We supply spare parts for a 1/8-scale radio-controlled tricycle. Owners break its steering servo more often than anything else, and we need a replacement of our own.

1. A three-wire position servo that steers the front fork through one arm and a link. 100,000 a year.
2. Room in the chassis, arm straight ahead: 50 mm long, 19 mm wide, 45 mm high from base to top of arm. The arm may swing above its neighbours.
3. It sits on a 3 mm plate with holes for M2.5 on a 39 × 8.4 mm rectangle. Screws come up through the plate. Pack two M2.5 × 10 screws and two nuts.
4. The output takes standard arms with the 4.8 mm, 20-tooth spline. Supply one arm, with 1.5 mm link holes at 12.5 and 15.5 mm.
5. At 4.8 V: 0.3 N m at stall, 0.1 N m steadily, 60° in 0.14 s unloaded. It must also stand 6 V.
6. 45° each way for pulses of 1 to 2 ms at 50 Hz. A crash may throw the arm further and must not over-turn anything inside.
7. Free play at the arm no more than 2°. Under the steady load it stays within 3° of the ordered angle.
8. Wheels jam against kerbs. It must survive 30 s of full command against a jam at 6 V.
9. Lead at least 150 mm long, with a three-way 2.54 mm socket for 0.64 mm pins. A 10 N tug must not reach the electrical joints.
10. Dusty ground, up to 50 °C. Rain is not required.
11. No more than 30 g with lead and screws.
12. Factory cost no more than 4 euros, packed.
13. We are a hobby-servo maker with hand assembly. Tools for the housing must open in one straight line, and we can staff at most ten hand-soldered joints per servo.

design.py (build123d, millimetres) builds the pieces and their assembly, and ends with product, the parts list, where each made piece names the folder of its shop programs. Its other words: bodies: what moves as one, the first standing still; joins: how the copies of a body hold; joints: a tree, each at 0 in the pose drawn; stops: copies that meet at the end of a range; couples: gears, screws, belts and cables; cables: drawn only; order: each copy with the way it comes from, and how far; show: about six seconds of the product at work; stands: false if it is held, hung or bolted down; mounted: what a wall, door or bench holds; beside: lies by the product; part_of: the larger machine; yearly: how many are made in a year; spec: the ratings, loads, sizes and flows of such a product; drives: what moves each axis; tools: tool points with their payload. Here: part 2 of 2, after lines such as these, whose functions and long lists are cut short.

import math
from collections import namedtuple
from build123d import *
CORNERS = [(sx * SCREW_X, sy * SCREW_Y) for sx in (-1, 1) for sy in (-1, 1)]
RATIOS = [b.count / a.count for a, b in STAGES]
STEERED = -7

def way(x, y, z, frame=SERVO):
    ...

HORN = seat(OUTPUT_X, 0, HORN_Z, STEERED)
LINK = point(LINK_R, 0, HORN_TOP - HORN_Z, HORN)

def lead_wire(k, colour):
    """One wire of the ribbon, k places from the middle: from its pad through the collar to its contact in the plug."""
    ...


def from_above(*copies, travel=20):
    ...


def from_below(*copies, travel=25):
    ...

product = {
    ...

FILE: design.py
    "couples": [
        {"follows": "third gear", "drive": "steering", "ratio": -RATIOS[3], "between": ["Third gear-1", "Output wheel-1"]},
        {"follows": "second gear", "drive": "third gear", "ratio": -RATIOS[2], "between": ["Second pinion-1", "Third gear-1"]},
        {"follows": "first gear", "drive": "second gear", "ratio": -RATIOS[1], "between": ["First pinion-1", "Second wheel-1"]},
        {"follows": "rotor", "drive": "first gear", "ratio": -RATIOS[0], "between": ["Motor pinion-1", "First wheel-1"]},
    ],
    # At 4.8 V the motor gets 0.78 A through bridge and shunt (0.16 ohm): 1.95 mN m x 227 x 0.7 gives 0.31 N m at stall,
    # and 16200 rpm / 227 gives 427 degrees a second (0.14 s for 60). At 6 V it stalls at 0.39 N m.
    "drives": [{"joint": "steering", "by": ["Motor-1", "Motor shaft-1"], "rated": 0.1, "peak": 0.3, "speed": 427, "brake": False}],
    "tools": [{"on": "Horn-1", "at": LINK, "payload_kg": 0.75}],
    # Supply rail: 4.8 to 6 V from the receiver, 1 A at stall, over the plug (3 A) and the red and brown wires (26 AWG) to J1.
    # Logic rail: 3.3 V, 10 mA, from the regulator U2, for the controller U1 and the potentiometer.
    # Command: a pulse of 1 to 2 ms at 50 Hz over the orange wire to U1, whose program closes the position loop and lets the motor go when the pulses cease.
    # Motor M1: the bridge Q1 to Q4 (5 A); U1 drives each gate by itself, with dead time, and brakes on the low two. The motor's tags are soldered into the board.
    # Stall: U1 reads the current at the shunt R2 and follows the winding's heat; it folds back to 0.3 A (0.6 W) within 3 s, and switches off after 7 s.
    # Potentiometer RV1: 3.3 V, wiper and ground through its own three legs; the wiper goes to U1's converter.
    # There is no holding brake, fan or stop button.
    "cables": [lead_wire(k, colour) for k, colour in ((-1, "#f58a28 plastic"), (0, "#dc2820 plastic"), (1, "#50281e plastic"))],
    "order": [
        {"put": ["Middle case-1"]},
        from_above("Middle pin-1", "End pin-1"),  # pressed home while an anvil can stand under the deck
        {"group": "motor", "steps": [{"put": ["Motor-1", "Motor shaft-1"]}, from_above("Motor pinion-1", travel=5)]},
        from_below("@motor"),  # either way round: U1 learns which at its first start
        from_below("Potentiometer-1", "Potentiometer shaft-1"),
        from_below("Potentiometer screw-1"),
        from_below("Cable collar-1"),
        from_below("Control board-1"),  # it comes programmed and with its lead; tags and legs are soldered from the open side
        from_below("Bottom case-1"),
        {"group": "first gear", "steps": [{"put": ["First wheel-1"]}, from_above("First pinion-1", travel=5)]},
        from_above("@first gear"),
        {"group": "second gear", "steps": [{"put": ["Second wheel-1"]}, from_above("Second pinion-1", travel=5)]},
        from_above("@second gear"),
        {"group": "output gear", "steps": [{"put": ["Output shaft-1"]}, from_above("Output wheel-1", travel=15)]},
        from_above("@output gear"),
        from_above("Third gear-1"),
        {"group": "cover", "steps": [{"put": ["Top cover-1"]}, from_below("Output bush-1", travel=15)]},
        from_above("@cover"),
        from_above(*[f"Case screw-{k + 1}" for k in range(len(CORNERS))], travel=35),
        from_above("Horn-1", travel=10),
        from_above("Horn screw-1", travel=12),
        {"put": ["Plug-1"], "from": [0, 0, 1], "travel": 10},  # it comes crimped on the lead, which is threaded through the collar before that is fitted
        {"put": ["Mounting screw-1", "Mounting screw-2", "Nut-1", "Nut-2"], "from": [0, 0, 1], "travel": 10},
    ],
    "show": [
        {"move": {"steering": 45 - STEERED}, "seconds": 0.8},
        {"move": {"steering": -45 - STEERED}, "seconds": 1.2},
        {"move": {"steering": 90 - STEERED}, "seconds": 1.4},
        {"move": {"steering": -90 - STEERED}, "seconds": 1.6},
        {"move": {"steering": 0}, "seconds": 1},
    ],
    "stands": False,
    "mounted": ["Top cover-1"],
    "part_of": "radio-controlled tricycle",
    "beside": ["Mounting screw-1", "Mounting screw-2", "Nut-1", "Nut-2"],
    "spec": {
        "grams": 24,
        "volts": 6,
        "loads": [{"joint": "steering", "newton_metres": 0.39}, {"on": "Horn-1", "newtons": 31, "way": way(0, 1, 0, HORN), "at": LINK}],
    },
}
